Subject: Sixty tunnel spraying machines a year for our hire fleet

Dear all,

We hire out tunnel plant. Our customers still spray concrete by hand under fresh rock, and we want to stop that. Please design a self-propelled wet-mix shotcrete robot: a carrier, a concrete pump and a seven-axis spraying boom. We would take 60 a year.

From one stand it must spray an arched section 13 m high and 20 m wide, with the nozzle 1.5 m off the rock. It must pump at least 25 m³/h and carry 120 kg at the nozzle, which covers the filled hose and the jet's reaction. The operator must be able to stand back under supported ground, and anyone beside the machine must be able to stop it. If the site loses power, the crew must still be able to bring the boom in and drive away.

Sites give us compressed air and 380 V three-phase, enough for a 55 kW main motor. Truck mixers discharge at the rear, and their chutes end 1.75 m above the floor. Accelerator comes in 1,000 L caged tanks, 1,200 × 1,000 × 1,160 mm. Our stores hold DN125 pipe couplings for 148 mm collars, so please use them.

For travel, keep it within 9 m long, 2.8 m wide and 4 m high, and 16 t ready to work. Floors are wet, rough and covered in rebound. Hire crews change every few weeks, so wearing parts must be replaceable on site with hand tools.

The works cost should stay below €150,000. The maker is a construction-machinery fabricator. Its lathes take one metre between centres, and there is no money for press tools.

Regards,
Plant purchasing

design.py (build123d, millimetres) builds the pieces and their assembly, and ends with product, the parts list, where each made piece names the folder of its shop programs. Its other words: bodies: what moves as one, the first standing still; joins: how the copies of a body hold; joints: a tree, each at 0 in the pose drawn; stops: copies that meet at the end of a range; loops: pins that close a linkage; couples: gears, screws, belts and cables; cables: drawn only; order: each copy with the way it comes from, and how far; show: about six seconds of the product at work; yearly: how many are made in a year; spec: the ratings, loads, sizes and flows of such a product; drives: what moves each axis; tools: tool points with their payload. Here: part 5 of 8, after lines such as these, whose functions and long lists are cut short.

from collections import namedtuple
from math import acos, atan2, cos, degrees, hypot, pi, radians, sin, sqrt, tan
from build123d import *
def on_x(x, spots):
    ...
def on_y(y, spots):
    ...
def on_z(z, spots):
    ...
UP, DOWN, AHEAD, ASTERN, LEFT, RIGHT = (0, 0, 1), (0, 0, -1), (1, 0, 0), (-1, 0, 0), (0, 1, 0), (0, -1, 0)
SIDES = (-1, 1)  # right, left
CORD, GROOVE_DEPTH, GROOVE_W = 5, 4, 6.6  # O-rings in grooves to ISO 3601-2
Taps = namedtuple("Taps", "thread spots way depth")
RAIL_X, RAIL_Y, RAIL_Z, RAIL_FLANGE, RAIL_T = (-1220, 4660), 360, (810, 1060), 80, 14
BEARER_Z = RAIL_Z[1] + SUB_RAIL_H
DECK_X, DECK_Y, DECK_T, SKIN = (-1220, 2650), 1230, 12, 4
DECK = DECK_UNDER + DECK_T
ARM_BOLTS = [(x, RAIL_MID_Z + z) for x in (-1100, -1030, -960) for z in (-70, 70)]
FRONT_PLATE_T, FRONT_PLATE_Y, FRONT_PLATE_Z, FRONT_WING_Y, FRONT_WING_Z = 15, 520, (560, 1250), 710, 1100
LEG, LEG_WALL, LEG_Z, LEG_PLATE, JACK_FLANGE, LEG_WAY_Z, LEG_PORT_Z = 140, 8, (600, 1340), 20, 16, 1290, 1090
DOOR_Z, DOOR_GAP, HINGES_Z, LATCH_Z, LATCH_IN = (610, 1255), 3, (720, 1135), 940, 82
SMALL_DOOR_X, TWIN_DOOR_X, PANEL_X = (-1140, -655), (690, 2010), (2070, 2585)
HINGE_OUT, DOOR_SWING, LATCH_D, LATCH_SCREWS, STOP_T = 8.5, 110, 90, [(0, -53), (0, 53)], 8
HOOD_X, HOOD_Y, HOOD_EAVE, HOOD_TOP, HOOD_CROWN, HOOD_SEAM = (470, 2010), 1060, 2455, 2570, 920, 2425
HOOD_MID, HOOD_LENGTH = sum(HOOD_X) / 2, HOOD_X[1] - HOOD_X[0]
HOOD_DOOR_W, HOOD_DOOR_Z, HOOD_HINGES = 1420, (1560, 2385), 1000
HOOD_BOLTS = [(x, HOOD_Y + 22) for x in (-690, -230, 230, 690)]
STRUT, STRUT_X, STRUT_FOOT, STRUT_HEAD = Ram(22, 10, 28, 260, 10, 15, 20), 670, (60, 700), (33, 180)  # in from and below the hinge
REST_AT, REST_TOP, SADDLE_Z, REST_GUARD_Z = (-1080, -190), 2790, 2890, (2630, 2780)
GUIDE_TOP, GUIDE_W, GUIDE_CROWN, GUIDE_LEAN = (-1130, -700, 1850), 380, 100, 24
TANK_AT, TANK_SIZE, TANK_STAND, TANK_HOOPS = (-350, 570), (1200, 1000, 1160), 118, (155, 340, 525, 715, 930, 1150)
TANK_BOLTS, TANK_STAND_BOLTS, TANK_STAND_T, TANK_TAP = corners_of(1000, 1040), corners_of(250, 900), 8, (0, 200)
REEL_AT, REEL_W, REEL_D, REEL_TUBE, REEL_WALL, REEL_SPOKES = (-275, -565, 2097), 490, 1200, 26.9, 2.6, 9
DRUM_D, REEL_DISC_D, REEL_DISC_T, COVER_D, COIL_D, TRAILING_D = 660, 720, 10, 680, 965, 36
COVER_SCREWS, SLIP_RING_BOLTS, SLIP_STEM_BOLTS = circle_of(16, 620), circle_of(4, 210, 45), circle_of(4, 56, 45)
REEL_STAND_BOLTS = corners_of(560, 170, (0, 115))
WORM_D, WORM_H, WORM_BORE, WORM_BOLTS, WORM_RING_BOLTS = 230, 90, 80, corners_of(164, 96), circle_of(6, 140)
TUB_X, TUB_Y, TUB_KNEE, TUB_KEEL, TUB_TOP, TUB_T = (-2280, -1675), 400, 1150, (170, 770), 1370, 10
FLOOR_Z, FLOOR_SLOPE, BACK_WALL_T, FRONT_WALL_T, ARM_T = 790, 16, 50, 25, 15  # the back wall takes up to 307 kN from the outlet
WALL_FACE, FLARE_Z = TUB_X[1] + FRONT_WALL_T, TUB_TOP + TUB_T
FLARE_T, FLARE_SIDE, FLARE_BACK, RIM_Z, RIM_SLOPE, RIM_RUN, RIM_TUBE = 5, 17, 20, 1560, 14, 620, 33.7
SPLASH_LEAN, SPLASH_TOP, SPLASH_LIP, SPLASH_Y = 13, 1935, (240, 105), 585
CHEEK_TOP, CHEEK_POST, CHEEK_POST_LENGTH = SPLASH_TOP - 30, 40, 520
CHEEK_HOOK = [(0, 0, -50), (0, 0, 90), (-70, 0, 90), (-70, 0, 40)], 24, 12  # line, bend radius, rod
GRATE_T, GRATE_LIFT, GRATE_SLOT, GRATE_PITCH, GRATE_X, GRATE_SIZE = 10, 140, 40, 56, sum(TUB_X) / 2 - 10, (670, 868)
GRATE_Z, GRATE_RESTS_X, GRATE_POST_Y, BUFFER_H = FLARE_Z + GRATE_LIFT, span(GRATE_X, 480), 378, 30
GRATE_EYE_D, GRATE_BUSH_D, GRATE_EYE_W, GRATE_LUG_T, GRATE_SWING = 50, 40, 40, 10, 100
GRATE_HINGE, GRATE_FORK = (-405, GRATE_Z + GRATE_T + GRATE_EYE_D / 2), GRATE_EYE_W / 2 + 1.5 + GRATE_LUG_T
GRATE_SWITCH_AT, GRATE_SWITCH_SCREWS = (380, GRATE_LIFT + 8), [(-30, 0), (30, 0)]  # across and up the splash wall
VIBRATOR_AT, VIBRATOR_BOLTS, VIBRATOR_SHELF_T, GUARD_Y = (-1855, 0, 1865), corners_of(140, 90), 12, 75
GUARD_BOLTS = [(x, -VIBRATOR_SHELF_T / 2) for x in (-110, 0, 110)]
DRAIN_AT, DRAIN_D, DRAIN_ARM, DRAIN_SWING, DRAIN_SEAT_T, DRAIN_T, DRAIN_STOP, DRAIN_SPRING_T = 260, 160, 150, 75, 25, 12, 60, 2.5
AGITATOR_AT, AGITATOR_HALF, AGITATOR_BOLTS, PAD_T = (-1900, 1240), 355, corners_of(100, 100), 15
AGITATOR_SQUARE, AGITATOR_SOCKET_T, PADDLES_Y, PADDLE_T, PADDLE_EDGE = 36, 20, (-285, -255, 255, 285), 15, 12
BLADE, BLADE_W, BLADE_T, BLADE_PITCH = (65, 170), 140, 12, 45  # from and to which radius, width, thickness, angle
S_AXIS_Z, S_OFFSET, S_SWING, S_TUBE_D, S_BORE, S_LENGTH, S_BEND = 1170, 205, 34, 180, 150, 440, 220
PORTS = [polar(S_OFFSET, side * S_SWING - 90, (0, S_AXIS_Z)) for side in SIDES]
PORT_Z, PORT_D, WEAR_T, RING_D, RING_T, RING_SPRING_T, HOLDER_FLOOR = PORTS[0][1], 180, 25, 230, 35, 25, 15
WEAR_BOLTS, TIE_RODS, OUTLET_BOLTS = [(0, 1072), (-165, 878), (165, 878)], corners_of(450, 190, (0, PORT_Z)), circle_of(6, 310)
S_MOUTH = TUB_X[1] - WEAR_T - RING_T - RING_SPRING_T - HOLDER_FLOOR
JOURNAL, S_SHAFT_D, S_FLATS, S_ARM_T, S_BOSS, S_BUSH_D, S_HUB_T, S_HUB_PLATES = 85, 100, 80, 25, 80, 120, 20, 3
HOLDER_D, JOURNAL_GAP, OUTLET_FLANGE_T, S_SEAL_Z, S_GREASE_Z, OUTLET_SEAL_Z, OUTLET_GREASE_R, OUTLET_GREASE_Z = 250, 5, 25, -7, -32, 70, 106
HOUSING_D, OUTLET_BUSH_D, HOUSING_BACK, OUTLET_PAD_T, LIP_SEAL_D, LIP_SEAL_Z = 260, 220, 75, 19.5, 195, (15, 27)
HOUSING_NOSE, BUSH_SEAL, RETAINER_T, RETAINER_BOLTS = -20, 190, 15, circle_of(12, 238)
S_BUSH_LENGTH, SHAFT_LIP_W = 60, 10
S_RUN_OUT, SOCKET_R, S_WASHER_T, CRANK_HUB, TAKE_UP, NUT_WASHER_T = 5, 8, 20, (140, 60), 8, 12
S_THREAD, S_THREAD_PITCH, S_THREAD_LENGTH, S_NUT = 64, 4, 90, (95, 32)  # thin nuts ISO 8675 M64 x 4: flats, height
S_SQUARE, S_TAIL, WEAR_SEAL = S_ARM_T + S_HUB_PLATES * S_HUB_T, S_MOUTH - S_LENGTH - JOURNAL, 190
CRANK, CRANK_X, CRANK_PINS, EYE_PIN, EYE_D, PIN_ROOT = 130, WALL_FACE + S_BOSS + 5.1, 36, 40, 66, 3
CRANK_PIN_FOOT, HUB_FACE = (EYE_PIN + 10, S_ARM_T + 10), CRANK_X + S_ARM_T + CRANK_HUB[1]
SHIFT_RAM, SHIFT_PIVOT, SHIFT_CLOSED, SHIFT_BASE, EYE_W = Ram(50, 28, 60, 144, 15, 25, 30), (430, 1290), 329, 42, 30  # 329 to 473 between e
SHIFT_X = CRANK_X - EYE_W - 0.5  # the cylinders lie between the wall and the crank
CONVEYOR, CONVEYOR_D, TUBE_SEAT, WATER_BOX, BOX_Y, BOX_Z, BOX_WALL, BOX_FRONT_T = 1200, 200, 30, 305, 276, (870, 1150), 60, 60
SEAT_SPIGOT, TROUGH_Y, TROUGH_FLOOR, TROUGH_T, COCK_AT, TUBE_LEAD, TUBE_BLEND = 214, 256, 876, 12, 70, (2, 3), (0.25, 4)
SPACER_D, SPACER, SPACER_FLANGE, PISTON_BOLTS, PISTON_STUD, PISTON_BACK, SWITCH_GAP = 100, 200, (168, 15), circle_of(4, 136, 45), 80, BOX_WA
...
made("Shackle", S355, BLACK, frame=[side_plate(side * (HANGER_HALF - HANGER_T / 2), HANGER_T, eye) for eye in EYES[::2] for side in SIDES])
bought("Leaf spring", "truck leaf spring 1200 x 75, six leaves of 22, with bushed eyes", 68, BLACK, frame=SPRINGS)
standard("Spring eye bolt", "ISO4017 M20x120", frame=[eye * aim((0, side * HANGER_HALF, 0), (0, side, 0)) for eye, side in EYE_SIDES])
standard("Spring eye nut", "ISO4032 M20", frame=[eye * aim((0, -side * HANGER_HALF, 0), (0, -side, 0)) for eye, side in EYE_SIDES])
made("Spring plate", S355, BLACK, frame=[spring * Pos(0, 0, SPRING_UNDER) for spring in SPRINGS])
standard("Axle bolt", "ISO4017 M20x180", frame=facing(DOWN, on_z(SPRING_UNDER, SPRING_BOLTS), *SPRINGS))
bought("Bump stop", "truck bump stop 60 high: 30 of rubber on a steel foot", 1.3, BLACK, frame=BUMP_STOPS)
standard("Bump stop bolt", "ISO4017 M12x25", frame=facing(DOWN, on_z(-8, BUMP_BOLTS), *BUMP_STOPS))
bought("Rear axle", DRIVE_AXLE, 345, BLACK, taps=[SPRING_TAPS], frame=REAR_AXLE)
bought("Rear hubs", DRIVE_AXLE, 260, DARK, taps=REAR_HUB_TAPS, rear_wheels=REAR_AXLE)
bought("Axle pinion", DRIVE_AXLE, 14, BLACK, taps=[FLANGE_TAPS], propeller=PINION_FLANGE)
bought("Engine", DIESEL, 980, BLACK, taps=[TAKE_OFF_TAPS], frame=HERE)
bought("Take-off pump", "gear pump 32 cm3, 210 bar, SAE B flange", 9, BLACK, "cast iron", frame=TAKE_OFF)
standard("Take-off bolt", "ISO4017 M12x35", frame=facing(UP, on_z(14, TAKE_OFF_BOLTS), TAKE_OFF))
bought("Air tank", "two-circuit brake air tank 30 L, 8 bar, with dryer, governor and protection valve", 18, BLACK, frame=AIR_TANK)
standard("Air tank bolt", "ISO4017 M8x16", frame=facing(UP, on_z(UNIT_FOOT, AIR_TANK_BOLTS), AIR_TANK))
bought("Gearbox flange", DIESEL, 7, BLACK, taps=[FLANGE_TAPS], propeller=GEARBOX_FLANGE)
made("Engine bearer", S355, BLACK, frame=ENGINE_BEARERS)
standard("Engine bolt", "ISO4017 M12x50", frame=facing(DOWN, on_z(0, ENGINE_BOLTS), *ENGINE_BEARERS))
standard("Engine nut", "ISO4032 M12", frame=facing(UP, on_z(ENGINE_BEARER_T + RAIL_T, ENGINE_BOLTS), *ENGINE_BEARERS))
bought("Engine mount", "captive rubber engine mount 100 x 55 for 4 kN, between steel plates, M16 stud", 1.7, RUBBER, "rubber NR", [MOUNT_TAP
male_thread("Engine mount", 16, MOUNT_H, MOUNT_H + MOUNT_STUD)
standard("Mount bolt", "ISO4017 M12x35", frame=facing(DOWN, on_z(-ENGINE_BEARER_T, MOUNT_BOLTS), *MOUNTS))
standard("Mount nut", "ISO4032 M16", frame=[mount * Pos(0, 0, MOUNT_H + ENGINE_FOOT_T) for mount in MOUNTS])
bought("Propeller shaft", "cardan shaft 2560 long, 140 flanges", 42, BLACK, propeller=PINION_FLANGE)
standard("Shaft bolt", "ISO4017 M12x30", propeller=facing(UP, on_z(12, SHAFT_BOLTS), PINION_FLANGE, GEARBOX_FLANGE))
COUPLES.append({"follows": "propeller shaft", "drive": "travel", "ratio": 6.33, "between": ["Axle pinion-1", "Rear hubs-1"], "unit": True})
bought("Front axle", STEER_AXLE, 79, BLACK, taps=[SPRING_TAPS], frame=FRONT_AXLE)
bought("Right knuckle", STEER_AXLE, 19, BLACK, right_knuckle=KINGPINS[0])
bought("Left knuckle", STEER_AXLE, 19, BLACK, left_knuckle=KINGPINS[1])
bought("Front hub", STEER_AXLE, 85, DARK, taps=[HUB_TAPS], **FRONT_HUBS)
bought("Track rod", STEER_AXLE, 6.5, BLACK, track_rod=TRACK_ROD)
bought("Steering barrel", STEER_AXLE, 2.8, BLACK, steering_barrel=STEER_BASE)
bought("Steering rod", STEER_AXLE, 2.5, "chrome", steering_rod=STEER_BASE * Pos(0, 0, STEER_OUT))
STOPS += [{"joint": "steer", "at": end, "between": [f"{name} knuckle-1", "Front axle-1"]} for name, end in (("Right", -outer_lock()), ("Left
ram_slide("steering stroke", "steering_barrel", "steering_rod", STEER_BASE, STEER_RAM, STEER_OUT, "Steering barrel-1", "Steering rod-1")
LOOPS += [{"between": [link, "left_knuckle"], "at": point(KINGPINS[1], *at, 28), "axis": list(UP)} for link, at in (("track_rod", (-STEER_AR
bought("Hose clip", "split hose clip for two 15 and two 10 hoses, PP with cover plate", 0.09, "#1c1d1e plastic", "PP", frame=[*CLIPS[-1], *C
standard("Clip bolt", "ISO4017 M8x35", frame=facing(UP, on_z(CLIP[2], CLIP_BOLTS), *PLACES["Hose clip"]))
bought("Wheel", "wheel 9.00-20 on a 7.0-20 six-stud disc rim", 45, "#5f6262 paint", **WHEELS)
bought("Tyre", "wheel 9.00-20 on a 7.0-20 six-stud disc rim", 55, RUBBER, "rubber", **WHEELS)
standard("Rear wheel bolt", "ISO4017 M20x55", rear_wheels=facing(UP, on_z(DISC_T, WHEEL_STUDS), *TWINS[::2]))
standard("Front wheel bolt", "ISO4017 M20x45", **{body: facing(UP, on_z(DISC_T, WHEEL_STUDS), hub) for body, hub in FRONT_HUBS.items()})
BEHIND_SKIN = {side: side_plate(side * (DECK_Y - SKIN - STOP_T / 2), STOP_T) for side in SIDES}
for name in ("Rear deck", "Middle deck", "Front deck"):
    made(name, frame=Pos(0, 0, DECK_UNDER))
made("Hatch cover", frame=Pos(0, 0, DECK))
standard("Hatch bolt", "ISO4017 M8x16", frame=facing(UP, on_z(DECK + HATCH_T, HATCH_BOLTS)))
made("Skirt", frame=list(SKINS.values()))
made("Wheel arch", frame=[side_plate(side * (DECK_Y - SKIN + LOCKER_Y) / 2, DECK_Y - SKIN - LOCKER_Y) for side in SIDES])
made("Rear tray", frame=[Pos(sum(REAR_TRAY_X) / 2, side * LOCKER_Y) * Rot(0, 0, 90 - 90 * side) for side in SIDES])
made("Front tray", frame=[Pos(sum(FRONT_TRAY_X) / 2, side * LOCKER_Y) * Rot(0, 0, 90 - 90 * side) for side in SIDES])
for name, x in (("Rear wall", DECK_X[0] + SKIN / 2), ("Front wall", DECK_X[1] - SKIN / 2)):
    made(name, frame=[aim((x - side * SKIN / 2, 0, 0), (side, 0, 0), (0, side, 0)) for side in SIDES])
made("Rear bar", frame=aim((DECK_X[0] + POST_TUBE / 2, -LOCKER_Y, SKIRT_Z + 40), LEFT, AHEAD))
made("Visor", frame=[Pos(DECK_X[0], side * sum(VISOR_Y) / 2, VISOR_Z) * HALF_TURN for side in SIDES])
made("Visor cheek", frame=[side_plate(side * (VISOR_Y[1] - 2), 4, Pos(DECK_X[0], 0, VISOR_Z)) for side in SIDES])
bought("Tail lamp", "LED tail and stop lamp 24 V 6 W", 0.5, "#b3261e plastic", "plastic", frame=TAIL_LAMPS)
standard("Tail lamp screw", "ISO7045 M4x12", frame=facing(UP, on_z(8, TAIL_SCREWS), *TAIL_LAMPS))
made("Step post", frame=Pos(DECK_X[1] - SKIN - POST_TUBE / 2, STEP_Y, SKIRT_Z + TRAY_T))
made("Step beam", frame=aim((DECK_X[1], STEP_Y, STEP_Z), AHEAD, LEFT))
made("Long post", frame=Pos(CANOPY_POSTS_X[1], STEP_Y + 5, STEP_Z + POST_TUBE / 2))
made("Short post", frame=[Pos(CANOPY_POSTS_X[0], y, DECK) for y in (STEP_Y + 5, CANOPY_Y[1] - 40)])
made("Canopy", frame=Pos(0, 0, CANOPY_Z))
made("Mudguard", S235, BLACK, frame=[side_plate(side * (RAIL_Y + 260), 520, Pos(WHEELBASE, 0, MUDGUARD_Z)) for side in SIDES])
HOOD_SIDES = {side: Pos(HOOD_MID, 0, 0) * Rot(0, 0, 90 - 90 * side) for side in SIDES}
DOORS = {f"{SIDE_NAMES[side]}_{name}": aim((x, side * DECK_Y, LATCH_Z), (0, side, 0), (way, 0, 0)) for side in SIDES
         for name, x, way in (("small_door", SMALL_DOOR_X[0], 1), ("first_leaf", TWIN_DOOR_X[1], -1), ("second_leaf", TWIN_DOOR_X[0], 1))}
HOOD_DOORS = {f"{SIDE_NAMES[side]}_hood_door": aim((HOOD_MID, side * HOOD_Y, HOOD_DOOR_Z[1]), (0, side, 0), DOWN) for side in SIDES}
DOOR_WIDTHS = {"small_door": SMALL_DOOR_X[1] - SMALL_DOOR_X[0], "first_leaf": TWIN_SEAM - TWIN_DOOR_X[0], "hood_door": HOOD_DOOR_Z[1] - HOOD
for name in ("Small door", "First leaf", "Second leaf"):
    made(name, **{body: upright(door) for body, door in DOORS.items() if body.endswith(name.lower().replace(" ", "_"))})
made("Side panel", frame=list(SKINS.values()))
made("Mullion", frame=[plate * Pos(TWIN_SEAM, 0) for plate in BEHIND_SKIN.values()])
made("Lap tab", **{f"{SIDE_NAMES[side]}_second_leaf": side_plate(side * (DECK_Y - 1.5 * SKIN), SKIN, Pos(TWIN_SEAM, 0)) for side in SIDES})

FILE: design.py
made("Door stop", frame=[plate * Pos(x, LATCH_Z) * Rot(0, 0, turn) for plate in BEHIND_SKIN.values() for x, turn in ((SMALL_DOOR_X[1], 0), (PANEL_X[0], 180), (PANEL_X[1], 0))]
     + [door * Pos(DOOR_WIDTHS["hood_door"], 0, -SKIN - STOP_T) for door in HOOD_DOORS.values()])

HINGE_PINS = {body: [door * aim((0, (z - LATCH_Z) * heading(door, LEFT)[2], HINGE_OUT), RIGHT, AHEAD) for z in HINGES_Z] for body, door in DOORS.items()}
HINGE_PINS |= {body: [door * aim((0, side * HOOD_HINGES / 2, HINGE_OUT), RIGHT, AHEAD) for side in SIDES] for body, door in HOOD_DOORS.items()}
HINGE_UNIT, LATCH_UNIT = "weld-on hinge 80 with a 110 degree stop", "flush T-handle cam latch 90 with detent"
bought("Hinge frame", HINGE_UNIT, 0.27, YELLOW, frame=[pin for pins in HINGE_PINS.values() for pin in pins])
bought("Hinge leaf", HINGE_UNIT, 0.12, YELLOW, **{body: [pin * Pos(0, 0, -19.9) for pin in pins] for body, pins in HINGE_PINS.items()})
LATCHES = {body: door * Pos(DOOR_WIDTHS[kind] - LATCH_IN, 0) for body, door in (DOORS | HOOD_DOORS).items() if (kind := body.split("_", 1)[1]) in DOOR_WIDTHS}
bought("Latch dish", LATCH_UNIT, 0.3, "stainless steel", "stainless steel 304", [LATCH_TAPS], **LATCHES)
bought("Latch handle", LATCH_UNIT, 0.15, BLACK, **{body + "_latch": latch for body, latch in LATCHES.items()})
standard("Latch screw", "ISO7045 M5x10", **{body: facing(UP, on_z(0, LATCH_SCREWS), latch) for body, latch in LATCHES.items()})
for k, (body, latch) in enumerate(LATCHES.items(), 1):
    joint(body.replace("_", " ") + " latch", "hinge", body, body + "_latch", latch, holds_by=[f"Latch handle-{k}", f"Latch dish-{k}"])
for k, (body, pins) in enumerate(HINGE_PINS.items()):
    name, first = body.replace("_", " "), body.replace("_", " ").replace("second", "first")
    words = {"after": {first + " latch": 90, **({first: 90} if first != name else {})}}
    if body in HOOD_DOORS:
        words["holds_by"] = [f"Strut {half}-{k - len(DOORS) + 1}" for half in ("rod", "barrel")]
    joint(name, "hinge", "frame", body, pins[0], range=[0, DOOR_SWING], **words)
    STOPS.append({"joint": name, "at": DOOR_SWING, "between": [f"Hinge leaf-{2 * k + 1}", f"Hinge frame-{2 * k + 1}"]})

# Hood
made("Hood roof", frame=Pos(HOOD_MID, 0, 0))
made("Hood side", frame=list(HOOD_SIDES.values()))
made("Hood back", frame=cross_plate(HOOD_X[0]))
made("Hood front", frame=cross_plate(HOOD_X[1] - SKIN))
standard("Hood bolt", "ISO4017 M8x16", frame=facing(UP, on_z(DECK + SKIN, HOOD_BOLTS), *HOOD_SIDES.values()))
made("Hood door", **{body: door * Pos(0, 0, -SKIN) * Rot(0, 0, 90) for body, door in HOOD_DOORS.items()})
bought("Filter mat", "open-cell filter mat 10 mm, cut to size", 0.3, "#111111 plastic", "foam", **{body: door * Pos(0, 0, -SKIN - 10) * Rot(0, 0, 90) for body, door in HOOD_DOORS.items()})
JOINS += [[f"Filter mat-{k}", f"Hood door-{k}", "glue"] for k in (1, 2)]  # on self-adhesive hook tape, so that it peels off
STRUT_UNIT = "locking gas spring 600 N x 260 with weld-on brackets"
STRUT_ENDS = {body: [door * aim((below, STRUT_X, HINGE_OUT - inset), LEFT, DOWN) for inset, below in (STRUT_FOOT, STRUT_HEAD)] for body, door in HOOD_DOORS.items()}
STRUT_LINES = {body: aim(foot.position, head.position - foot.position, Vector(heading(foot, UP)).cross(head.position - foot.position)) for body, (foot, head) in STRUT_ENDS.items()}
bought("Strut foot", STRUT_UNIT, 0.2, YELLOW, frame=[foot for foot, _ in STRUT_ENDS.values()])
bought("Strut head", STRUT_UNIT, 0.1, YELLOW, **{body: head for body, (_, head) in STRUT_ENDS.items()})
bought("Strut barrel", STRUT_UNIT, 0.5, BLACK, **{body + "_strut": line for body, line in STRUT_LINES.items()})
bought("Strut rod", STRUT_UNIT, 0.3, "chrome", **{body + "_strut_rod": line * Pos(0, 0, 5) for body, line in STRUT_LINES.items()})
for k, (body, (foot, head)) in enumerate(STRUT_ENDS.items(), 1):
    name = body.replace("_", " ") + " strut"
    joint(name, "hinge", "frame", body + "_strut", foot)
    ram_slide(name + " stroke", body + "_strut", body + "_strut_rod", STRUT_LINES[body], STRUT, 5, f"Strut barrel-{k}", f"Strut rod-{k}")
    LOOPS.append({"between": [body + "_strut_rod", body], "at": point(head), "axis": heading(head, UP)})

# Boom rest, cable guide and accelerator tank
REST, GUIDE, TANK = Pos(*REST_AT), Pos(*GUIDE_TOP) * Rot(0, -GUIDE_LEAN, 0), Pos(*TANK_AT, DECK + TANK_STAND)
made("Rest post", frame=REST * Pos(0, 0, DECK))
made("Rest cap", frame=REST * Pos(0, 0, REST_TOP))
made("Rest neck", frame=REST * Pos(0, 0, REST_TOP + 8))
made("Saddle", frame=REST * Pos(0, 0, SADDLE_Z))
made("Rest guard", frame=side_plate(0, 100, REST * Pos(-LEG / 2, 0, REST_GUARD_Z[0])))
made("Rest hook", frame=REST * Pos(-LEG / 2, 0, 2400))
made("Cable guide", frame=GUIDE)
made("Guide leg", frame=[GUIDE * aim((0, y, 0), RIGHT, AHEAD) for y in (8 - GUIDE_W / 2, GUIDE_W / 2)])
made("Guide bar", frame=[GUIDE * aim((0, 8 - GUIDE_W / 2, -z), LEFT) for z in (50, 400)])
TANK_STANDS = [Pos(TANK_AT[0] + x, TANK_AT[1], DECK) for x, _ in TANK_BOLTS[::2]]
made("Tank stand", S235, BLACK, frame=TANK_STANDS)
standard("Tank stand bolt", "ISO4017 M8x25", frame=facing(UP, on_z(TANK_STAND_T, TANK_STAND_BOLTS), *TANK_STANDS))
IBC = "caged tank (IBC) 1,000 L on a steel pallet"
bought("Tank pallet", IBC, 18, DARK, frame=TANK)
bought("Tank cage", IBC, 22, "#77797b paint", frame=TANK)
bought("Tank bottle", IBC, 24, "#e4e4e2 plastic", "HDPE", frame=TANK)
bought("Tank placard", IBC, 1, "#8da0a6 paint", frame=TANK * aim((-TANK_SIZE[0] / 2, -100, 730), ASTERN, LEFT))
standard("Tank bolt", "ISO4017 M8x16", frame=facing(UP, on_z(6, TANK_BOLTS), TANK))

# Cable reel: its place lies on the worm drive's ring, with z outward
REEL = aim(REEL_AT, RIGHT, AHEAD)
REEL_DRIVE, REEL_FOOT = REEL * Pos(0, 0, -WORM_H), Pos(REEL_AT[0], REEL_AT[1] + WORM_H, DECK)
REEL_FLANKS = [REEL * Pos(0, 0, z) for z in (REEL_DISC_T / 2, REEL_W - REEL_DISC_T / 2)]
made("Reel base", S235, DARK, frame=REEL_FOOT)
made("Reel stand", S235, DARK, frame=REEL_DRIVE * Pos(0, 0, -15))
made("Reel rib", S235, DARK, frame=[cross_plate(side * 135 - 5, REEL_FOOT * Pos(0, 15, 12)) for side in SIDES])
standard("Reel stand bolt", "ISO4017 M12x25", frame=facing(UP, on_z(12, REEL_STAND_BOLTS), REEL_FOOT))
made("Reel hub disc", S235, DARK, reel=REEL)
made("Reel drum", S235, DARK, reel=REEL * Pos(0, 0, REEL_DISC_T))
made("Reel rim disc", S235, DARK, reel=REEL * Pos(0, 0, REEL_W - REEL_DISC_T))
made("Reel spoke", S235, DARK, reel=[flank * Rot(0, 0, 90 + 360 * k / REEL_SPOKES) * aim((REEL_DISC_D / 2, 0, 0), AHEAD) for flank in REEL_FLANKS for k in range(REEL_SPOKES)])
made("Reel hoop", S235, DARK, reel=REEL_FLANKS)
made("Reel cover", reel=REEL * Pos(0, 0, REEL_W))
standard("Cover screw", "ISO4017 M6x16", reel=facing(UP, on_z(REEL_W + SKIN, COVER_SCREWS), REEL))
# The cable is paid out before work, for its heat; its free end goes to the site's switchboard
bought("Cable coil", "rubber trailing cable 3 x 35 + 16 mm2, 120 m", 280, "#2b2d2e plastic", "rubber", reel=REEL)
SLIP_RING = "four-way slip ring 500 V 125 A"
bought("Slip ring stem", SLIP_RING, 5, ZINC, taps=[SLIP_STEM_TAPS], frame=REEL)
bought("Slip ring case", SLIP_RING, 4, GREY, reel=REEL)
standard("Slip ring bolt", "ISO4017 M6x16", reel=facing(UP, on_z(REEL_DISC_T + 6, SLIP_RING_BOLTS), REEL))
standard("Slip stem bolt", "ISO4017 M6x25", frame=facing(DOWN, on_z(-15, SLIP_STEM_BOLTS), REEL_DRIVE))
WORM_UNIT = "sealed self-locking worm slewing drive 47:1 with orbital motor 50 cm3"
bought("Reel drive case", WORM_UNIT, 17, DARK, taps=[WORM_CASE_TAPS], frame=REEL_DRIVE)
bought("Reel drive ring", WORM_UNIT, 7, DARK, taps=[WORM_RING_TAPS], reel=REEL_DRIVE)
standard("Reel drive bolt", "ISO4017 M16x40", frame=facing(DOWN, on_z(-15, WORM_BOLTS), REEL_DRIVE))
standard("Reel bolt", "ISO4017 M12x30", reel=facing(UP, on_z(REEL_DISC_T, WORM_RING_BOLTS), REEL))
joint("reel", "hinge", "frame", "reel", REEL)
drive("reel", "Reel drive case-1", "Reel drive ring-1", 1500, 2000, 60)


# Hopper
FLOOR = Pos(TUB_X[1], 0, FLOOR_Z) * HALF_TURN * Rot(0, -FLOOR_SLOPE, 0)
DRAIN = FLOOR * Pos(DRAIN_AT, 0, -TUB_T - DRAIN_SEAT_T - DRAIN_T)
FLARES = {side: Pos(0, side * TUB_Y, FLARE_Z + SIDE_LIFT) * Rot(90 - side * FLARE_SIDE, 0, 0) * Pos(0, 0, -FLARE_T * (side > 0)) for side in SIDES}
FLARE_REAR = Pos(TUB_X[0], 0, FLARE_Z + BACK_LIFT) * Rot(0, -FLARE_BACK, 0) * aim((0, 0, 0), ASTERN, RIGHT)
RIM_START, RIM_WAY = up_the_side(RIM_X + 22, RIM_Z - 8), (cos(radians(RIM_SLOPE)), sin(radians(RIM_SLOPE)) / cos(radians(FLARE_SIDE)), 0)
VIBRATOR = Pos(*VIBRATOR_AT) * Rot(0, -RIM_SLOPE, 0)
SPLASH = Pos(TUB_X[1], 0, FLARE_Z + FLARE_T * sin(radians(SPLASH_LEAN))) * Rot(0, SPLASH_LEAN, 0)
CHEEK_LEAN = tan(radians(SPLASH_LEAN)) * cos(radians(FLARE_SIDE))
CHEEK_POSTS = [flare * aim((TUB_X[1] - 20, 30, FLARE_T / 2 - side * (FLARE_T + CHEEK_POST) / 2), (CHEEK_LEAN, 1, 0), (1, -CHEEK_LEAN, 0)) for side, flare in FLARES.items()]
GRATE_PINS = [aim((x, *GRATE_HINGE), (-side, 0, 0)) for x, side in zip(GRATE_RESTS_X, SIDES)]
GRATE_SWITCH = SPLASH * aim((FLARE_T, *GRATE_SWITCH_AT), AHEAD, LEFT)
made("Tub front", S355, frame=cross_plate(TUB_X[1]))
PIECES["Tub front"]["threads"] = threads_of([Taps(24, on_z(FRONT_WALL_T, TIE_RODS), DOWN, FRONT_WALL_T)])
made("Tub back", S355, frame=cross_plate(TUB_X[0] - BACK_WALL_T))
made("Right tub side", S355, frame=HERE)
made("Left tub side", S355, frame=HERE)
made("Tub floor", S355, frame=FLOOR * Pos(0, 0, -TUB_T))
made("Tub frame", S355, frame=Pos(0, 0, TUB_TOP))
made("Hopper arm", S355, frame=[side_plate(side * (RAIL_Y + ARM_T / 2), ARM_T) for side in SIDES])
standard("Hopper bolt", "ISO4017 M16x50", frame=[place for side in SIDES for place in facing((0, side, 0), on_y(side * (RAIL_Y + ARM_T), ARM_BOLTS))])
made("Flare side", frame=list(FLARES.values()))
made("Flare back", frame=FLARE_REAR)
made("Splash wall", frame=SPLASH)
made("Cheek post", frame=CHEEK_POSTS)
made("Cheek hook", frame=CHEEK_POSTS[0] * Pos(0, -(CHEEK_POST + CHEEK_HOOK[2]) / 2, CHEEK_POST_LENGTH))
made("Side rim", frame=[flare * aim((*RIM_START, FLARE_T / 2 - side * (FLARE_T + RIM_TUBE) / 2), RIM_WAY) for side, flare in FLARES.items()])
made("Back rim", frame=FLARE_REAR * aim((-TUB_Y - 85, (RIM_Z - FLARE_Z) / cos(radians(FLARE_BACK)) - 8, FLARE_T + RIM_TUBE / 2), AHEAD))
made("Grate post", S355, frame=[Pos(x, GRATE_POST_Y, FLARE_Z) for x in GRATE_RESTS_X])
PIECES["Grate post"]["threads"] = threads_of([POST_TAPS])
bought("Grate buffer", "rubber buffer 40 x 30 with M10 stud, 45 Shore A", 0.07, RUBBER, "rubber NR", frame=[Pos(x, GRATE_POST_Y, GRATE_Z - BUFFER_H) for x in GRATE_RESTS_X])
male_thread("Grate buffer", 10, 0, -18)
made("Grate lug", S355, frame=[cross_plate(x + offset) for x in GRATE_RESTS_X for offset in (-GRATE_FORK, GRATE_FORK - GRATE_LUG_T)])
made("Grate stop", frame=cross_plate(GRATE_X + 3.5 * GRATE_PITCH - GRATE_LUG_T / 2))
made("Grate", S355, grate=Pos(0, 0, GRATE_Z))
made("Grate handle", grate=Pos(-2080, TUB_Y - 50, GRATE_Z + GRATE_T))
made("Grate eye", S355, grate=[pin * Pos(0, 0, -GRATE_EYE_W / 2) for pin in GRATE_PINS])
bought("Grate bush", "silent block 16 x 40 x 42 with steel sleeves, the inner one self-lubricating", 0.15, BLACK, grate=[pin * Pos(0, 0, -GRATE_EYE_W / 2 - 1) for pin in GRATE_PINS])
JOINS += [[f"Grate bush-{k}", f"Grate eye-{k}", "press"] for k in (1, 2)]
standard("Grate bolt", "ISO4017 M16x80", frame=[pin * Pos(0, 0, GRATE_FORK) for pin in GRATE_PINS])
standard("Grate nut", "ISO4032 M16", frame=facing(DOWN, [(0, 0, -GRATE_FORK)], *GRATE_PINS))
bought("Grate switch", "inductive safety switch 24 V, two channels, 12 mm range, IP69K, flanged", 0.2, "nickel", "brass", frame=GRATE_SWITCH)
standard("Grate switch screw", "ISO7045 M5x10", frame=facing(UP, on_z(5, GRATE_SWITCH_SCREWS), GRATE_SWITCH))
joint("grate", "hinge", "frame", "grate", GRATE_PINS[0], range=[0, GRATE_SWING], holds_by="hand")
STOPS += [{"joint": "grate", "at": end, "between": ["Grate-1", stop]} for end, stop in ((0, "Grate buffer-1"), (GRATE_SWING, "Grate stop-1"))]
made("Vibrator leg", grate=[side_plate(side * 22, 12, VIBRATOR) for side in SIDES])
made("Vibrator shelf", grate=VIBRATOR * Pos(0, 0, -VIBRATOR_SHELF_T))
made("Vibrator guard", grate=[VIBRATOR, VIBRATOR * HALF_TURN])
standard("Guard bolt", "ISO4017 M6x16", grate=facing(RIGHT, on_y(-GUARD_Y - SKIN, GUARD_BOLTS), *PLACES["Vibrator guard"]))
bought("Vibrator", "electric vibrator 24 V 100 W", 6, BLACK, taps=[VIBRATOR_TAPS], grate=VIBRATOR)
standard("Vibrator bolt", "ISO4017 M8x25", grate=facing(DOWN, on_z(-VIBRATOR_SHELF_T, VIBRATOR_BOLTS), VIBRATOR))
made("Drain seat", S355, frame=DRAIN * Pos(0, 0, DRAIN_T))
made("Drain door", S355, drain=DRAIN)
bought("Drain spring", "disc spring DIN 2093 A40, drawn flat", 0.016, "steel", frame=DRAIN * Pos(0, 0, -DRAIN_SPRING_T))
standard("Drain pivot bolt", "ISO4017 M20x35", frame=facing(DOWN, [(0, 0, -DRAIN_SPRING_T)], DRAIN))
standard("Drain stop bolt", "ISO4017 M12x25", frame=facing(DOWN, [(DRAIN_STOP, 0, 0)], DRAIN))
joint("drain", "hinge", "frame", "drain", DRAIN, range=[0, DRAIN_SWING], holds_by=["Drain spring-1", "Drain door-1"])
STOPS += [{"joint": "drain", "at": end, "between": ["Drain door-1", COPIES["Drain stop bolt"][0]]} for end in (0, DRAIN_SWING)]

AGITATOR = aim((AGITATOR_AT[0], 0, AGITATOR_AT[1]), LEFT, AHEAD)
AGITATOR_ENDS = [aim((AGITATOR_AT[0], side * (TUB_Y + TUB_T + PAD_T), AGITATOR_AT[1]), (0, -side, 0), AHEAD) for side in SIDES]
made("Agitator pad", S355, frame=AGITATOR_ENDS)
made("Agitator tube", S355, agitator=AGITATOR * Pos(0, 0, AGITATOR_SOCKET_T - AGITATOR_HALF))
made("Agitator socket", S355, agitator=[AGITATOR * Pos(0, 0, z) for z in (-AGITATOR_HALF, AGITATOR_HALF - AGITATOR_SOCKET_T)])
# The blades are right- and left-handed, so that both sides sweep the mix inward to the ports
PADDLES = [(AGITATOR * Pos(0, 0, y) * Rot(0, 0, turn), 1 if y > 0 else -1) for y, turn in zip(PADDLES_Y, (0, 180, 90, 270))]
made("Paddle", S355, agitator=[arm * Pos(0, 0, -PADDLE_T / 2) for arm, _ in PADDLES])
made("Paddle blade", S355, agitator=[arm * Pos(0, PADDLE_EDGE, -side * PADDLE_T / 2) * Rot(-90 - side * BLADE_PITCH, 0, 0) for arm, side in PADDLES])
bought("Agitator motor", "agitator drive: orbital motor 400 cm3 on a sealed bearing with square stub", 13, YELLOW, frame=AGITATOR_ENDS[0])
bought("Agitator shaft", "agitator drive: orbital motor 400 cm3 on a sealed bearing with square stub", 2, ZINC, agitator=AGITATOR_ENDS[0])
bought("Agitator bearing", "sealed flange bearing with square stub", 4, YELLOW, frame=AGITATOR_ENDS[1])
bought("Agitator journal", "sealed flange bearing with square stub", 2, ZINC, agitator=AGITATOR_ENDS[1])
standard("Agitator bolt", "ISO4017 M12x30", frame=facing(DOWN, on_z(-16, AGITATOR_BOLTS), *AGITATOR_ENDS))
joint("agitator", "hinge", "frame", "agitator", AGITATOR)
drive("agitator", "Agitator motor-1", "Agitator shaft-1", 600, 750, 150, False)

# S-valve, over the right port: its place lies on the swing axis, with z forward and -y toward the port
S_VALVE = Pos(0, 0, S_AXIS_Z) * Rot(-S_SWING, 0, 0) * aim((0, 0, 0), AHEAD, LEFT)
S_RING, OUTLET = S_VALVE * Pos(0, -S_OFFSET, S_MOUTH), aim((S_TAIL - JOURNAL_GAP, 0, S_AXIS_Z), AHEAD, LEFT)
made("Wear plate", WEAR_STEEL, "steel", frame=cross_plate(TUB_X[1] - WEAR_T))
standard("Wear seal", f"ORING {WEAR_SEAL}x{CORD}", frame=facing(AHEAD, on_x(TUB_X[1] - GROOVE_DEPTH + CORD / 2, PORTS)))
standard("Wear plate bolt", "ISO4017 M16x45", frame=facing(AHEAD, on_x(WALL_FACE, WEAR_BOLTS)))
made("S-tube", "cast steel", s_valve=S_VALVE * Pos(0, 0, S_MOUTH) * Rot(0, -90, 0))
made("S-journal", S355, "chrome", s_valve=S_VALVE * Pos(0, 0, S_TAIL))
made("Ring holder", S355, s_valve=S_RING)
made("S-hub plate", S355, s_valve=[S_VALVE * Pos(0, 0, S_MOUTH + k * S_HUB_T) for k in range(S_HUB_PLATES)])
made("S-arm", S355, s_valve=S_VALVE * Pos(0, 0, S_MOUTH - S_ARM_T))
bought("Ring spring", "rubber spring ring for a DN180 cutting ring, NR 70 Shore A", 0.4, RUBBER, "rubber NR", s_valve=S_RING * Pos(0, 0, HOLDER_FLOOR))
made("Cutting ring", CR_MO, "steel", s_valve=S_RING * Pos(0, 0, HOLDER_FLOOR + RING_SPRING_T))
made("S-shaft", CR_MO, "chrome", s_valve=S_VALVE * Pos(0, 0, S_BACK))
PIECES["S-shaft"]["threads"] = threads_of([S_SHAFT_TAPS])
male_thread("S-shaft", S_THREAD, S_SHOULDER + 10, S_SHOULDER + S_THREAD_LENGTH, S_THREAD_PITCH)
made("Shaft washer", S355, ZINC, s_valve=S_VALVE * Pos(0, 0, S_BACK - S_WASHER_T))
standard("S-shaft bolt", "ISO4017 M24x60", s_valve=facing(DOWN, [(0, 0, S_BACK - S_WASHER_T)], S_VALVE))
made("Crank", S355, s_valve=S_VALVE * Pos(0, 0, CRANK_X))
made("Crank hub", S355, s_valve=S_VALVE * Pos(0, 0, CRANK_X + S_ARM_T))
made("Nut washer", S355, ZINC, s_valve=S_VALVE * Pos(0, 0, HUB_FACE))
# The first nut sets the cutting ring's preload and takes up its wear; the second locks it
bought("Adjusting nut", "thin hexagon nut ISO 8675 M64 x 4", 1.15, ZINC, s_valve=[S_VALVE * Pos(0, 0, HUB_FACE + NUT_WASHER_T + k * S_NUT[1]) for k in range(2)])
PIECES["Adjusting nut"]["threads"] = [{"male": False, "d": S_THREAD, "pitch": S_THREAD_PITCH, "from": [0, 0, 0], "to": [0, 0, S_NUT[1]]}]
made("S-boss", S355, frame=aim((WALL_FACE, 0, S_AXIS_Z), AHEAD, LEFT))

made("S-bush", BRONZE, "bronze", frame=aim((WALL_FACE + S_BOSS, 0, S_AXIS_Z), AHEAD, LEFT))
standard("Shaft seal", f"ORING {S_SHAFT_D}x{CORD}", frame=aim((WALL_FACE + S_BOSS + S_SEAL_Z, 0, S_AXIS_Z), AHEAD))
bought("Shaft lip seal", "scraper lip seal 100 x 120 x 10, polyurethane", 0.03, RUBBER, "rubber PU", frame=facing(AHEAD, [(WALL_FACE + k * SHAFT_LIP_W, 0, S_AXIS_Z) for k in range(2)]))
JOINS += [[copy, "S-boss-1", "press"] for copy in ("S-bush-1", *COPIES["Shaft lip seal"])]
OUTLET_FLANGE = aim((TUB_X[0] - BACK_WALL_T - OUTLET_PAD_T - OUTLET_FLANGE_T, 0, S_AXIS_Z), AHEAD, LEFT)
made("Outlet pad", S355, frame=OUTLET_FLANGE * aim((0, 0, OUTLET_FLANGE_T + OUTLET_PAD_T), DOWN, AHEAD))
made("Outlet housing", S355, frame=OUTLET)
made("Outlet bush", BRONZE, "bronze", frame=OUTLET)
standard("Bush seal", f"ORING {BUSH_SEAL}x{CORD}", frame=OUTLET * Pos(0, 0, GROOVE_DEPTH - CORD / 2))
made("Bush retainer", S355, ZINC, frame=OUTLET * Pos(0, 0, JOURNAL))
standard("Retainer bolt", "ISO4017 M8x35", frame=facing(UP, on_z(JOURNAL + RETAINER_T, RETAINER_BOLTS), OUTLET))
made("Outlet flange", S355, frame=OUTLET_FLANGE)
made("Outlet cone", S355, frame=OUTLET * aim((0, 0, -HOUSING_BACK), DOWN))
standard("Outlet bolt", "ISO4017 M16x80", frame=facing(DOWN, on_z(0, OUTLET_BOLTS), OUTLET_FLANGE))
standard("Journal seal", f"ORING {S_TUBE_D}x{CORD}", frame=OUTLET * Pos(0, 0, OUTLET_SEAL_Z))
bought("Lip seal", "U-cup seal 180 x 195 x 12, fabric-reinforced NBR, 250 bar", 0.06, RUBBER, "rubber NBR", frame=OUTLET * Pos(0, 0, LIP_SEAL_Z[0]))
VALVE_NIPPLES = [aim((WALL_FACE + S_BOSS + S_GREASE_Z, S_BUSH_D / 2 + 10, S_AXIS_Z), LEFT), OUTLET * aim(*OUTLET_NIPPLE_TAPS.spots, DOWN)]
JOINS.append(["Outlet bush-1", "Outlet housing-1", "press"])
joint("S-valve", "hinge", "frame", "s_valve", S_VALVE * Pos(0, 0, WALL_FACE), range=[0, 2 * S_SWING])
drive("S-valve", "Shift barrel-1", "Shift rod-1", 5500, 6800, 340, False)

CRANK_ENDS = [S_VALVE * Pos(side * CRANK_PINS, CRANK, SHIFT_X) for side in SIDES]
SHIFT_FEET = [aim((SHIFT_X, side * SHIFT_PIVOT[0], SHIFT_PIVOT[1]), AHEAD) for side in SIDES]
SHIFT_WAYS = [end.position - foot.position for foot, end in zip(SHIFT_FEET, CRANK_ENDS)]
SHIFT_LINES = {f"{name}_shift": aim(point(foot, 0, 0, EYE_W / 2 + 0.25), way, Vector(AHEAD).cross(way)) for name, foot, way in zip(("right", "left"), SHIFT_FEET, SHIFT_WAYS)}
made("Crank pin", S355, "steel", s_valve=facing(DOWN, [(0, 0, CRANK_X + CRANK_PIN_FOOT[1] - SHIFT_X)], *CRANK_ENDS))
made("Shift post", S355, frame=[foot * Pos(0, 0, WALL_FACE - SHIFT_X) for foot in SHIFT_FEET])
made("Eye washer", S355, ZINC, frame=[foot * Pos(0, 0, EYE_W + 0.5) for foot in SHIFT_FEET], s_valve=facing(DOWN, [(0, 0, 0)], *CRANK_ENDS))
standard("Eye bolt", "ISO4017 M12x25", frame=[foot * Pos(0, 0, EYE_W + 5.5) for foot in SHIFT_FEET], s_valve=facing(DOWN, [(0, 0, -5)], *CRANK_ENDS))
SHIFT_UNIT = f"hydraulic cylinder 50/28 x {SHIFT_RAM.stroke} with bushed eyes, cushioned at both ends"
bought("Shift barrel", SHIFT_UNIT, 2.6, YELLOW, **SHIFT_LINES)
bought("Shift rod", SHIFT_UNIT, 1.7, "chrome", **{body + "_rod": line * Pos(0, 0, way.length - SHIFT_CLOSED) for (body, line), way in zip(SHIFT_LINES.items(), SHIFT_WAYS)})
for k, ((body, line), way, end) in enumerate(zip(SHIFT_LINES.items(), SHIFT_WAYS, CRANK_ENDS), 1):
    joint(body.replace("_", " "), "hinge", "frame", body, line, LEFT)
    ram_slide(body.replace("_", " ") + " stroke", body, body + "_rod", line, SHIFT_RAM, way.length - SHIFT_CLOSED, f"Shift barrel-{k}", f"Shift rod-{k}")
    LOOPS.append({"between": [body + "_rod", "s_valve"], "at": point(end, 0, 0, EYE_W / 2), "axis": list(AHEAD)})
# Over either port one cylinder is right in and the other right out
STOPS += [{"joint": "S-valve", "at": end, "between": ["Shift rod-1", "Shift barrel-1"]} for end in (0, 2 * S_SWING)]

# Conveying cylinders
BOX_FRONT = BOX_X + BOX_WALL + WATER_BOX
PUMP_RAMS = {f"{name}_piston": aim((BOX_FRONT + BOX_FRONT_T + barrel_length(PUMP_RAM), *port), ASTERN, LEFT) for name, port in zip(("right", "left"), PORTS)}
PUMP_RODS = {body: ram * Pos(0, 0, out) for (body, ram), out in zip(PUMP_RAMS.items(), PISTONS_OUT)}
SWITCH_BAR = Pos(BOX_X + SWITCH_AT, 0, SWITCH_BAR_Z)
TUBE_SEATS, SWITCH_TIP = facing(AHEAD, on_x(WALL_FACE, PORTS)) + facing(ASTERN, on_x(BOX_X, PORTS)), PORT_Z + SPACER_D / 2 + SWITCH_GAP - SWITCH_BAR_Z
made("Box bearer", S355, frame=cross_plate(BOX_X))
made("Tube seat", S355, frame=TUBE_SEATS)
standard("Tube seal", f"ORING {CONVEYOR_D}x{CORD}", frame=[seat * Pos(0, 0, TUBE_SEAT / 2) for seat in TUBE_SEATS])
# Each O-ring is held by its squeeze, between the walls of its groove
JOINS += [["Shaft seal-1", "S-bush-1", "press"], ["Journal seal-1", "Outlet bush-1", "press"], *([f"Tube seal-{k}", f"Tube seat-{k}", "press"] for k in range(1, 5))]
made("Conveying tube", C45, YELLOW, frame=facing(AHEAD, on_x(WALL_FACE, PORTS)))
made("Box back", S355, frame=cross_plate(BOX_X))
made("Box trough", frame=Pos(BOX_X + BOX_WALL, 0, 0))
PIECES["Box trough"]["threads"] = threads_of([COCK_TAPS])
bought("Drain cock", "ball drain cock M24, bore 17", 0.4, "nickel", "brass", frame=PLACES["Box trough"][0] * Pos(*COCK_TAPS.spots[0]))
male_thread("Drain cock", 24, 0, TROUGH_T)
made("Box front", S355, frame=cross_plate(BOX_FRONT))
made("Switch bar", S235, ZINC, frame=SWITCH_BAR)
standard("Switch bar bolt", "ISO4017 M6x16", frame=facing(UP, on_z(BOX_Z[1] - SWITCH_BAR_Z + SWITCH_BAR_T, SWITCH_BAR_BOLTS), SWITCH_BAR))
bought("Stroke switch", "inductive proximity switch M12, 4 mm range, 24 V PNP", 0.05, "nickel", "brass", frame=[SWITCH_BAR * Pos(0, y, SWITCH_TIP) for y, _ in PORTS])
standard("Switch nut", "ISO4032 M12", frame=[SWITCH_BAR * aim((0, y, z), way) for z, way in ((SWITCH_BAR_T, UP), (0, DOWN)) for y, _ in PORTS])
male_thread("Stroke switch", 12, 0, 70)
standard("Tie rod", f"ROD M24x{TIE_ROD_LENGTH}", frame=facing(AHEAD, on_x(BOX_X + BOX_WALL + 31, TIE_RODS)))
standard("Tie rod nut", "ISO4032 M24", frame=facing(AHEAD, on_x(BOX_X + BOX_WALL, TIE_RODS)))
PUMP_UNIT = "hydraulic cylinder 100/70 x 1000, flange mounted with a face seal, with end-of-stroke bypass valves"
bought("Pump barrel", PUMP_UNIT, 41, YELLOW, frame=list(PUMP_RAMS.values()))
bought("Pump rod", PUMP_UNIT, 48, "chrome", taps=[PUMP_ROD_TAPS], **PUMP_RODS)
standard("Pump barrel bolt", "ISO4017 M16x50", frame=facing(DOWN, on_z(barrel_length(PUMP_RAM) - 25, PUMP_FLANGE_BOLTS), *PUMP_RAMS.values()))
made("Piston spacer", S355, ZINC, **{body: rod * Pos(0, 0, PUMP_ROD_END) for body, rod in PUMP_RODS.items()})
PIECES["Piston spacer"]["threads"] = threads_of([SPACER_TAPS])
standard("Piston stud", f"ROD M24x{PISTON_STUD}", **{body: rod * Pos(0, 0, PUMP_ROD_END + PISTON_STUD / 2) for body, rod in PUMP_RODS.items()})
bought("Piston", "concrete pump piston DN180, polyurethane on a steel core with flanged hub", 14, "#b5442a plastic", taps=[PISTON_TAPS], **{body: rod * Pos(0, 0, PUMP_ROD_END + SPACER) for body, rod in PUMP_RODS.items()})
standard("Piston bolt", "ISO4017 M12x35", **{body: facing(DOWN, on_z(PUMP_ROD_END + SPACER - SPACER_FLANGE[1], PISTON_BOLTS), rod) for body, rod in PUMP_RODS.items()})
for k, ((body, ram), out) in enumerate(zip(PUMP_RAMS.items(), PISTONS_OUT), 1):
    ram_slide(body.replace("_", " "), "frame", body, ram, PUMP_RAM, out, f"Pump barrel-{k}", f"Pump rod-{k}", 240, 350, False)

# Delivery line: each joint's place has z along the flow and its ears one above the other
LINE_JOINTS = [aim(at, way, Vector(UP) - Vector(way) * Vector(way).Z) for at, way in (
    ((OUTLET_X - GASKET_T / 2, 0, S_AXIS_Z), ASTERN), (Vector(ELBOW_END) + Vector(RIGHT) * GASKET_T / 2, RIGHT),
    (Vector(KNEE) - RISER_WAY * KNEE_LEGS[0], RISER_WAY), (Vector(KNEE) + Vector(AHEAD) * KNEE_LEGS[1], AHEAD))]
BEFORE, BETWEEN, BEYOND = Pos(0, 0, -GASKET_T / 2), Pos(0, 0, -GASKET_FREE / 2), aim((0, 0, GASKET_T / 2), DOWN)
BAND = aim(RISER_CLAMP, RISER_WAY, RISER_WAY.cross(Vector(UP)))
bought("Elbow", "cast wear elbow DN125, 90 degrees, R275", 8.5, YELLOW, frame=Pos(OUTLET_X - GASKET_T, 0, S_AXIS_Z))
made("Riser pipe", S355, frame=Pos(RISER_FOOT))
made("Knee pipe", S355, frame=Pos(*KNEE))
made("Collar", S355, frame=[LINE_JOINTS[1] * BEYOND, LINE_JOINTS[2] * BEFORE, LINE_JOINTS[2] * BEYOND, LINE_JOINTS[3] * BEFORE])
made("Reducer", S355, frame=LINE_JOINTS[3] * BEYOND)

made("Main pipe", S355, frame=aim((MAIN_START, *KNEE[1:]), AHEAD))
made("Hose tail", S355, frame=aim((MAIN_END, *KNEE[1:]), AHEAD))
bought("Gasket", "pipe gasket DN125, NBR", 0.05, RUBBER, "rubber NBR", frame=[place * BETWEEN for place in LINE_JOINTS])
bought("Coupling half", "two-bolt pipe coupling DN125", 1.8, ZINC, frame=[place * turn for place in LINE_JOINTS for turn in (HERE, HALF_TURN)])
bought("Upper band", "pipe clamp 133 with tapped foot", 0.7, ZINC, frame=BAND * HALF_TURN)
bought("Lower band", "pipe clamp 133 with tapped foot", 0.9, ZINC, taps=[RISER_TAPS], frame=BAND)
CLAMP_EARS = [place * Pos(side * reach, 0, 0) for place, reach in (*((p, COUPLING_BOLTS) for p in LINE_JOINTS), (BAND, 95)) for side in SIDES]
standard("Coupling bolt", "ISO4017 M12x50", frame=facing(RIGHT, [(0, -16, 0)], *CLAMP_EARS))
standard("Coupling nut", "ISO4032 M12", frame=facing(LEFT, [(0, 16, 0)], *CLAMP_EARS))
made("Stay pad", frame=side_plate(-TUB_Y - TUB_T - 5, 10, Pos(STAY_X, 0, STAY_Z + 10)))
made("Riser stay", frame=Pos(STAY_X, -TUB_Y - TUB_T - 10, STAY_Z))
standard("Stay bolt", "ISO4017 M12x25", frame=aim((RISER_CLAMP.X, RISER_CLAMP.Y, STAY_Z), DOWN))
SADDLES = [Pos(x, *KNEE[1:]) for x in SADDLES_X]
made("Pipe saddle", frame=[cross_plate(-10, saddle) for saddle in SADDLES])
bought("Pipe strap", "pipe strap 114, 50 x 4", 0.7, ZINC, frame=SADDLES)
standard("Strap bolt", "ISO4017 M8x16", frame=facing(UP, on_z(DECK + 4 - KNEE[2], STRAP_BOLTS), *SADDLES))


# The boom's frames: x runs along each link, and y along its pivot
TURRET = Pos(SLEW_X, 0, 0)
ARM = TURRET * Pos(0, 0, SHOULDER_Z) * Rot(0, -LIFT, 0)
JIB = ARM * Pos(ARM_LENGTH, 0, 0) * Rot(0, -KNUCKLE, 0)
MIDDLE, INNER = JIB * Pos(EXTENDED, 0, 0), JIB * Pos(2 * EXTENDED, 0, 0)
ROLL_DRIVE = cross_plate(TUBES[2][3] + TIP_T, INNER) * HALF_TURN
ROLL = INNER * Pos(TUBES[2][3] + TIP_T + WORM_H, 0, 0)
TILT_DRIVE = ROLL * aim((TILT_AT, 0, SHELF_Z - SHELF_T), DOWN, LEFT) * HALF_TURN
HEAD = ROLL * Pos(TILT_AT, 0, SHELF_Z - SHELF_T - WORM_H) * Rot(0, 0, TILT)
CROSS = HEAD * aim(GIMBAL, AHEAD, LEFT)
NOZZLE = CROSS * Rot(0, ORBIT, 0)

# Slew
SLEW_RING, SLEW_GEARBOX = TURRET * Pos(0, 0, SEAT_Z[1]), TURRET * Pos(PINION_X, 0, TURNTABLE_TOP)
RING_UNIT, SLEW_UNIT = "ball slewing ring 013.30.900, inner teeth m10 z74", "planetary slewing gearbox 70:1 with orbital motor, spring brake and pinion m10 z17"
made("Pedestal base", S355, frame=TURRET * Pos(0, 0, BEARER_Z))
made("Pedestal drum", S355, frame=TURRET * Pos(0, 0, BEARER_Z + PEDESTAL_T))
made("Ring seat", S355, frame=TURRET * Pos(0, 0, SEAT_Z[0]))
bought("Slew inner ring", RING_UNIT, 116, BLACK, frame=SLEW_RING)
bought("Slew outer ring", RING_UNIT, 110, BLACK, taps=[OUTER_RING_TAPS], turret=SLEW_RING)
standard("Inner ring bolt", "ISO4762 M20x80", frame=facing(UP, on_z(RING_FACE - RING_SPOT, INNER_BOLTS), SLEW_RING))
made("Slew stop", S355, frame=cross_plate(SLEW_STOP_R, TURRET * Rot(0, 0, SLEW_STOP_AT)))
made("Turntable", S355, turret=SLEW_RING * Pos(0, 0, RING_H))
standard("Outer ring bolt", "ISO4017 M20x60", turret=facing(UP, on_z(TURNTABLE_TOP, OUTER_BOLTS), TURRET))
bought("Access plug", "rubber blanking plug 40, EPDM", 0.03, RUBBER, "rubber EPDM", turret=facing(UP, on_z(TURNTABLE_TOP, ACCESS_HOLES), TURRET))
JOINS += [[f"Access plug-{k}", "Turntable-1", "press"] for k in (1, 2)]
bought("Slew gearbox", SLEW_UNIT, 62, BLACK, turret=SLEW_GEARBOX * Rot(0, 0, 90))
bought("Slew pinion", SLEW_UNIT, 16, "steel", slew_pinion=SLEW_GEARBOX * HALF_TURN)
standard("Gearbox bolt", "ISO4017 M16x45", turret=facing(UP, on_z(20, GEARBOX_BOLTS), SLEW_GEARBOX * Rot(0, 0, 90)))
joint("slew", "hinge", "frame", "turret", SLEW_RING, range=list(SLEW_RANGE))
STOPS += [{"joint": "slew", "at": end, "between": ["Turntable-1", "Slew stop-1"]} for end in SLEW_RANGE]
joint("slew pinion", "hinge", "turret", "slew_pinion", SLEW_GEARBOX)
COUPLES.append({"follows": "slew pinion", "drive": "slew", "ratio": -RING_TEETH / PINION_TEETH, "between": ["Slew pinion-1", "Slew inner ring-1"]})
drive("slew", "Slew gearbox-1", "Slew pinion-1", 15000, 20000, 5)

# Column and main arm
made("Column cheek", S355, turret=[side_plate(side * (COLUMN_Y - COLUMN_T / 2), COLUMN_T, TURRET) for side in SIDES])
made("Column web", S355, turret=[cross_plate(x, TURRET) for x in (COLUMN_BACK + 5, 100)])
made("Column gusset", S355, turret=[TURRET * aim((x - side * 7.5, side * COLUMN_Y, TURNTABLE_TOP), (side, 0, 0), (0, side, 0)) for x in (-100, 110) for side in SIDES])
LAMP_SIDES = [TURRET * Pos(LAMP_X, 0) * turn for turn in (HALF_TURN, HERE)]
LAMPS = [TURRET * Pos(LAMP_X, side * LAMP_AT[0], LAMP_AT[1]) for side in SIDES]
made("Lamp arm", turret=LAMP_SIDES)
FRONT_LAMPS = [Pos(*spot) for spot in on_x(RAIL_X[1] + FRONT_PLATE_T + LAMP_GUARD_LENGTH / 2, HEADLAMPS)]
made("Lamp guard", turret=LAMPS, frame=FRONT_LAMPS)
bought("Work lamp", "LED work lamp 24 V 48 W", 0.9, BLACK, "aluminium", [WORK_LAMP_TAPS], turret=LAMPS)
standard("Lamp bolt", "ISO4017 M10x35", turret=facing(DOWN, [(0, 0, -LAMP_GUARD / 2 - LAMP_ARM_T)], *LAMPS))
bought("Headlamp", "LED headlamp 24 V 30 W, dipped beam", 0.9, BLACK, "aluminium", [WORK_LAMP_TAPS], frame=FRONT_LAMPS)
standard("Headlamp bolt", "ISO4017 M10x25", frame=facing(DOWN, [(0, 0, -LAMP_GUARD / 2)], *FRONT_LAMPS))
made("Arm cheek", S355, arm=[side_plate(side * (ARM_Y - ARM_PLATE / 2), ARM_PLATE, ARM) for side in SIDES])
made("Arm roof", S355, arm=ARM * Pos(0, 0, ARM_TOP - ARM_PLATE))
made("Arm floor", S355, arm=ARM * Pos(0, 0, ARM_FLOOR))
made("Arm bulkhead", S355, arm=[cross_plate(x, ARM) for x in (210, KNUCKLE_FOOT[0], ARM_LENGTH - 400)])
COMBS_X = (380, 1000, 1600)
made("Tube comb", arm=[cross_plate(x, ARM * Pos(0, 0, ARM_TOP)) for x in COMBS_X])


def pin_at(frame, x, z):
    """A pin's place: z along it to the left, and x toward its keeper."""
    return frame * aim((x, 0, z), LEFT, ASTERN)


def both_ends(pin, reach):
    return [pin * Rot(turn, 0, 0) * Pos(0, 0, reach) for turn in (180, 0)]


HUBS = {"turret": pin_at(TURRET, 0, SHOULDER_Z), "jib": pin_at(JIB, 0, 0)}
PIVOTS = {"turret": pin_at(ARM, 0, 0), "jib": pin_at(ARM, ARM_LENGTH, 0)}
RAM_PINS = {"turret": [pin_at(TURRET, *LIFT_FOOT)], "arm": [pin_at(ARM, *LIFT_LUG), pin_at(ARM, *KNUCKLE_FOOT)], "jib": [pin_at(JIB, *KNUCKLE_LUG)]}
KEEPERS = {body: [pin * Pos(RAM_PIN_D / 2, 0, RAM_PIN_HALF) for pin in pins] for body, pins in RAM_PINS.items()}
KEEPERS["arm"] += [pin * Pos(PIVOT_D / 2, 0, PIVOT_HALF) for pin in PIVOTS.values()]
made("Pivot hub", S355, **{body: pin * Pos(0, 0, -HUB_LENGTH / 2) for body, pin in HUBS.items()})
bought("Grease nipple", "grease nipple DIN 71412 A M8", 0.005, ZINC, frame=VALVE_NIPPLES, **{body: hub * aim((HUB_D / 2, 0, 0), AHEAD) for body, hub in HUBS.items()})
male_thread("Grease nipple", 8, 0, -8)
made("Pivot bush", BRONZE, "bronze", **{body: both_ends(pin, HUB_LENGTH / 2) for body, pin in PIVOTS.items()})
JOINS += [[f"Pivot bush-{k}", f"Pivot hub-{(k + 1) // 2}", "press"] for k in range(1, 5)]
made("Pivot boss", S355, arm=[end for pin in PIVOTS.values() for end in both_ends(pin, ARM_Y)])
made("Pivot pin", CR_MO, "chrome", arm=list(PIVOTS.values()))
made("Ram boss", S355, **{body: [end for pin in pins for end in both_ends(pin, RAM_EYE / 2 + 0.5)] for body, pins in RAM_PINS.items()})
made("Ram pin", CR_MO, "chrome", **RAM_PINS)
made("Keeper", S355, ZINC, **KEEPERS)
standard("Keeper bolt", "ISO4017 M10x25", **{body: facing(UP, on_z(KEEPER_T, keeper_bolts(0)), *keepers) for body, keepers in KEEPERS.items()})
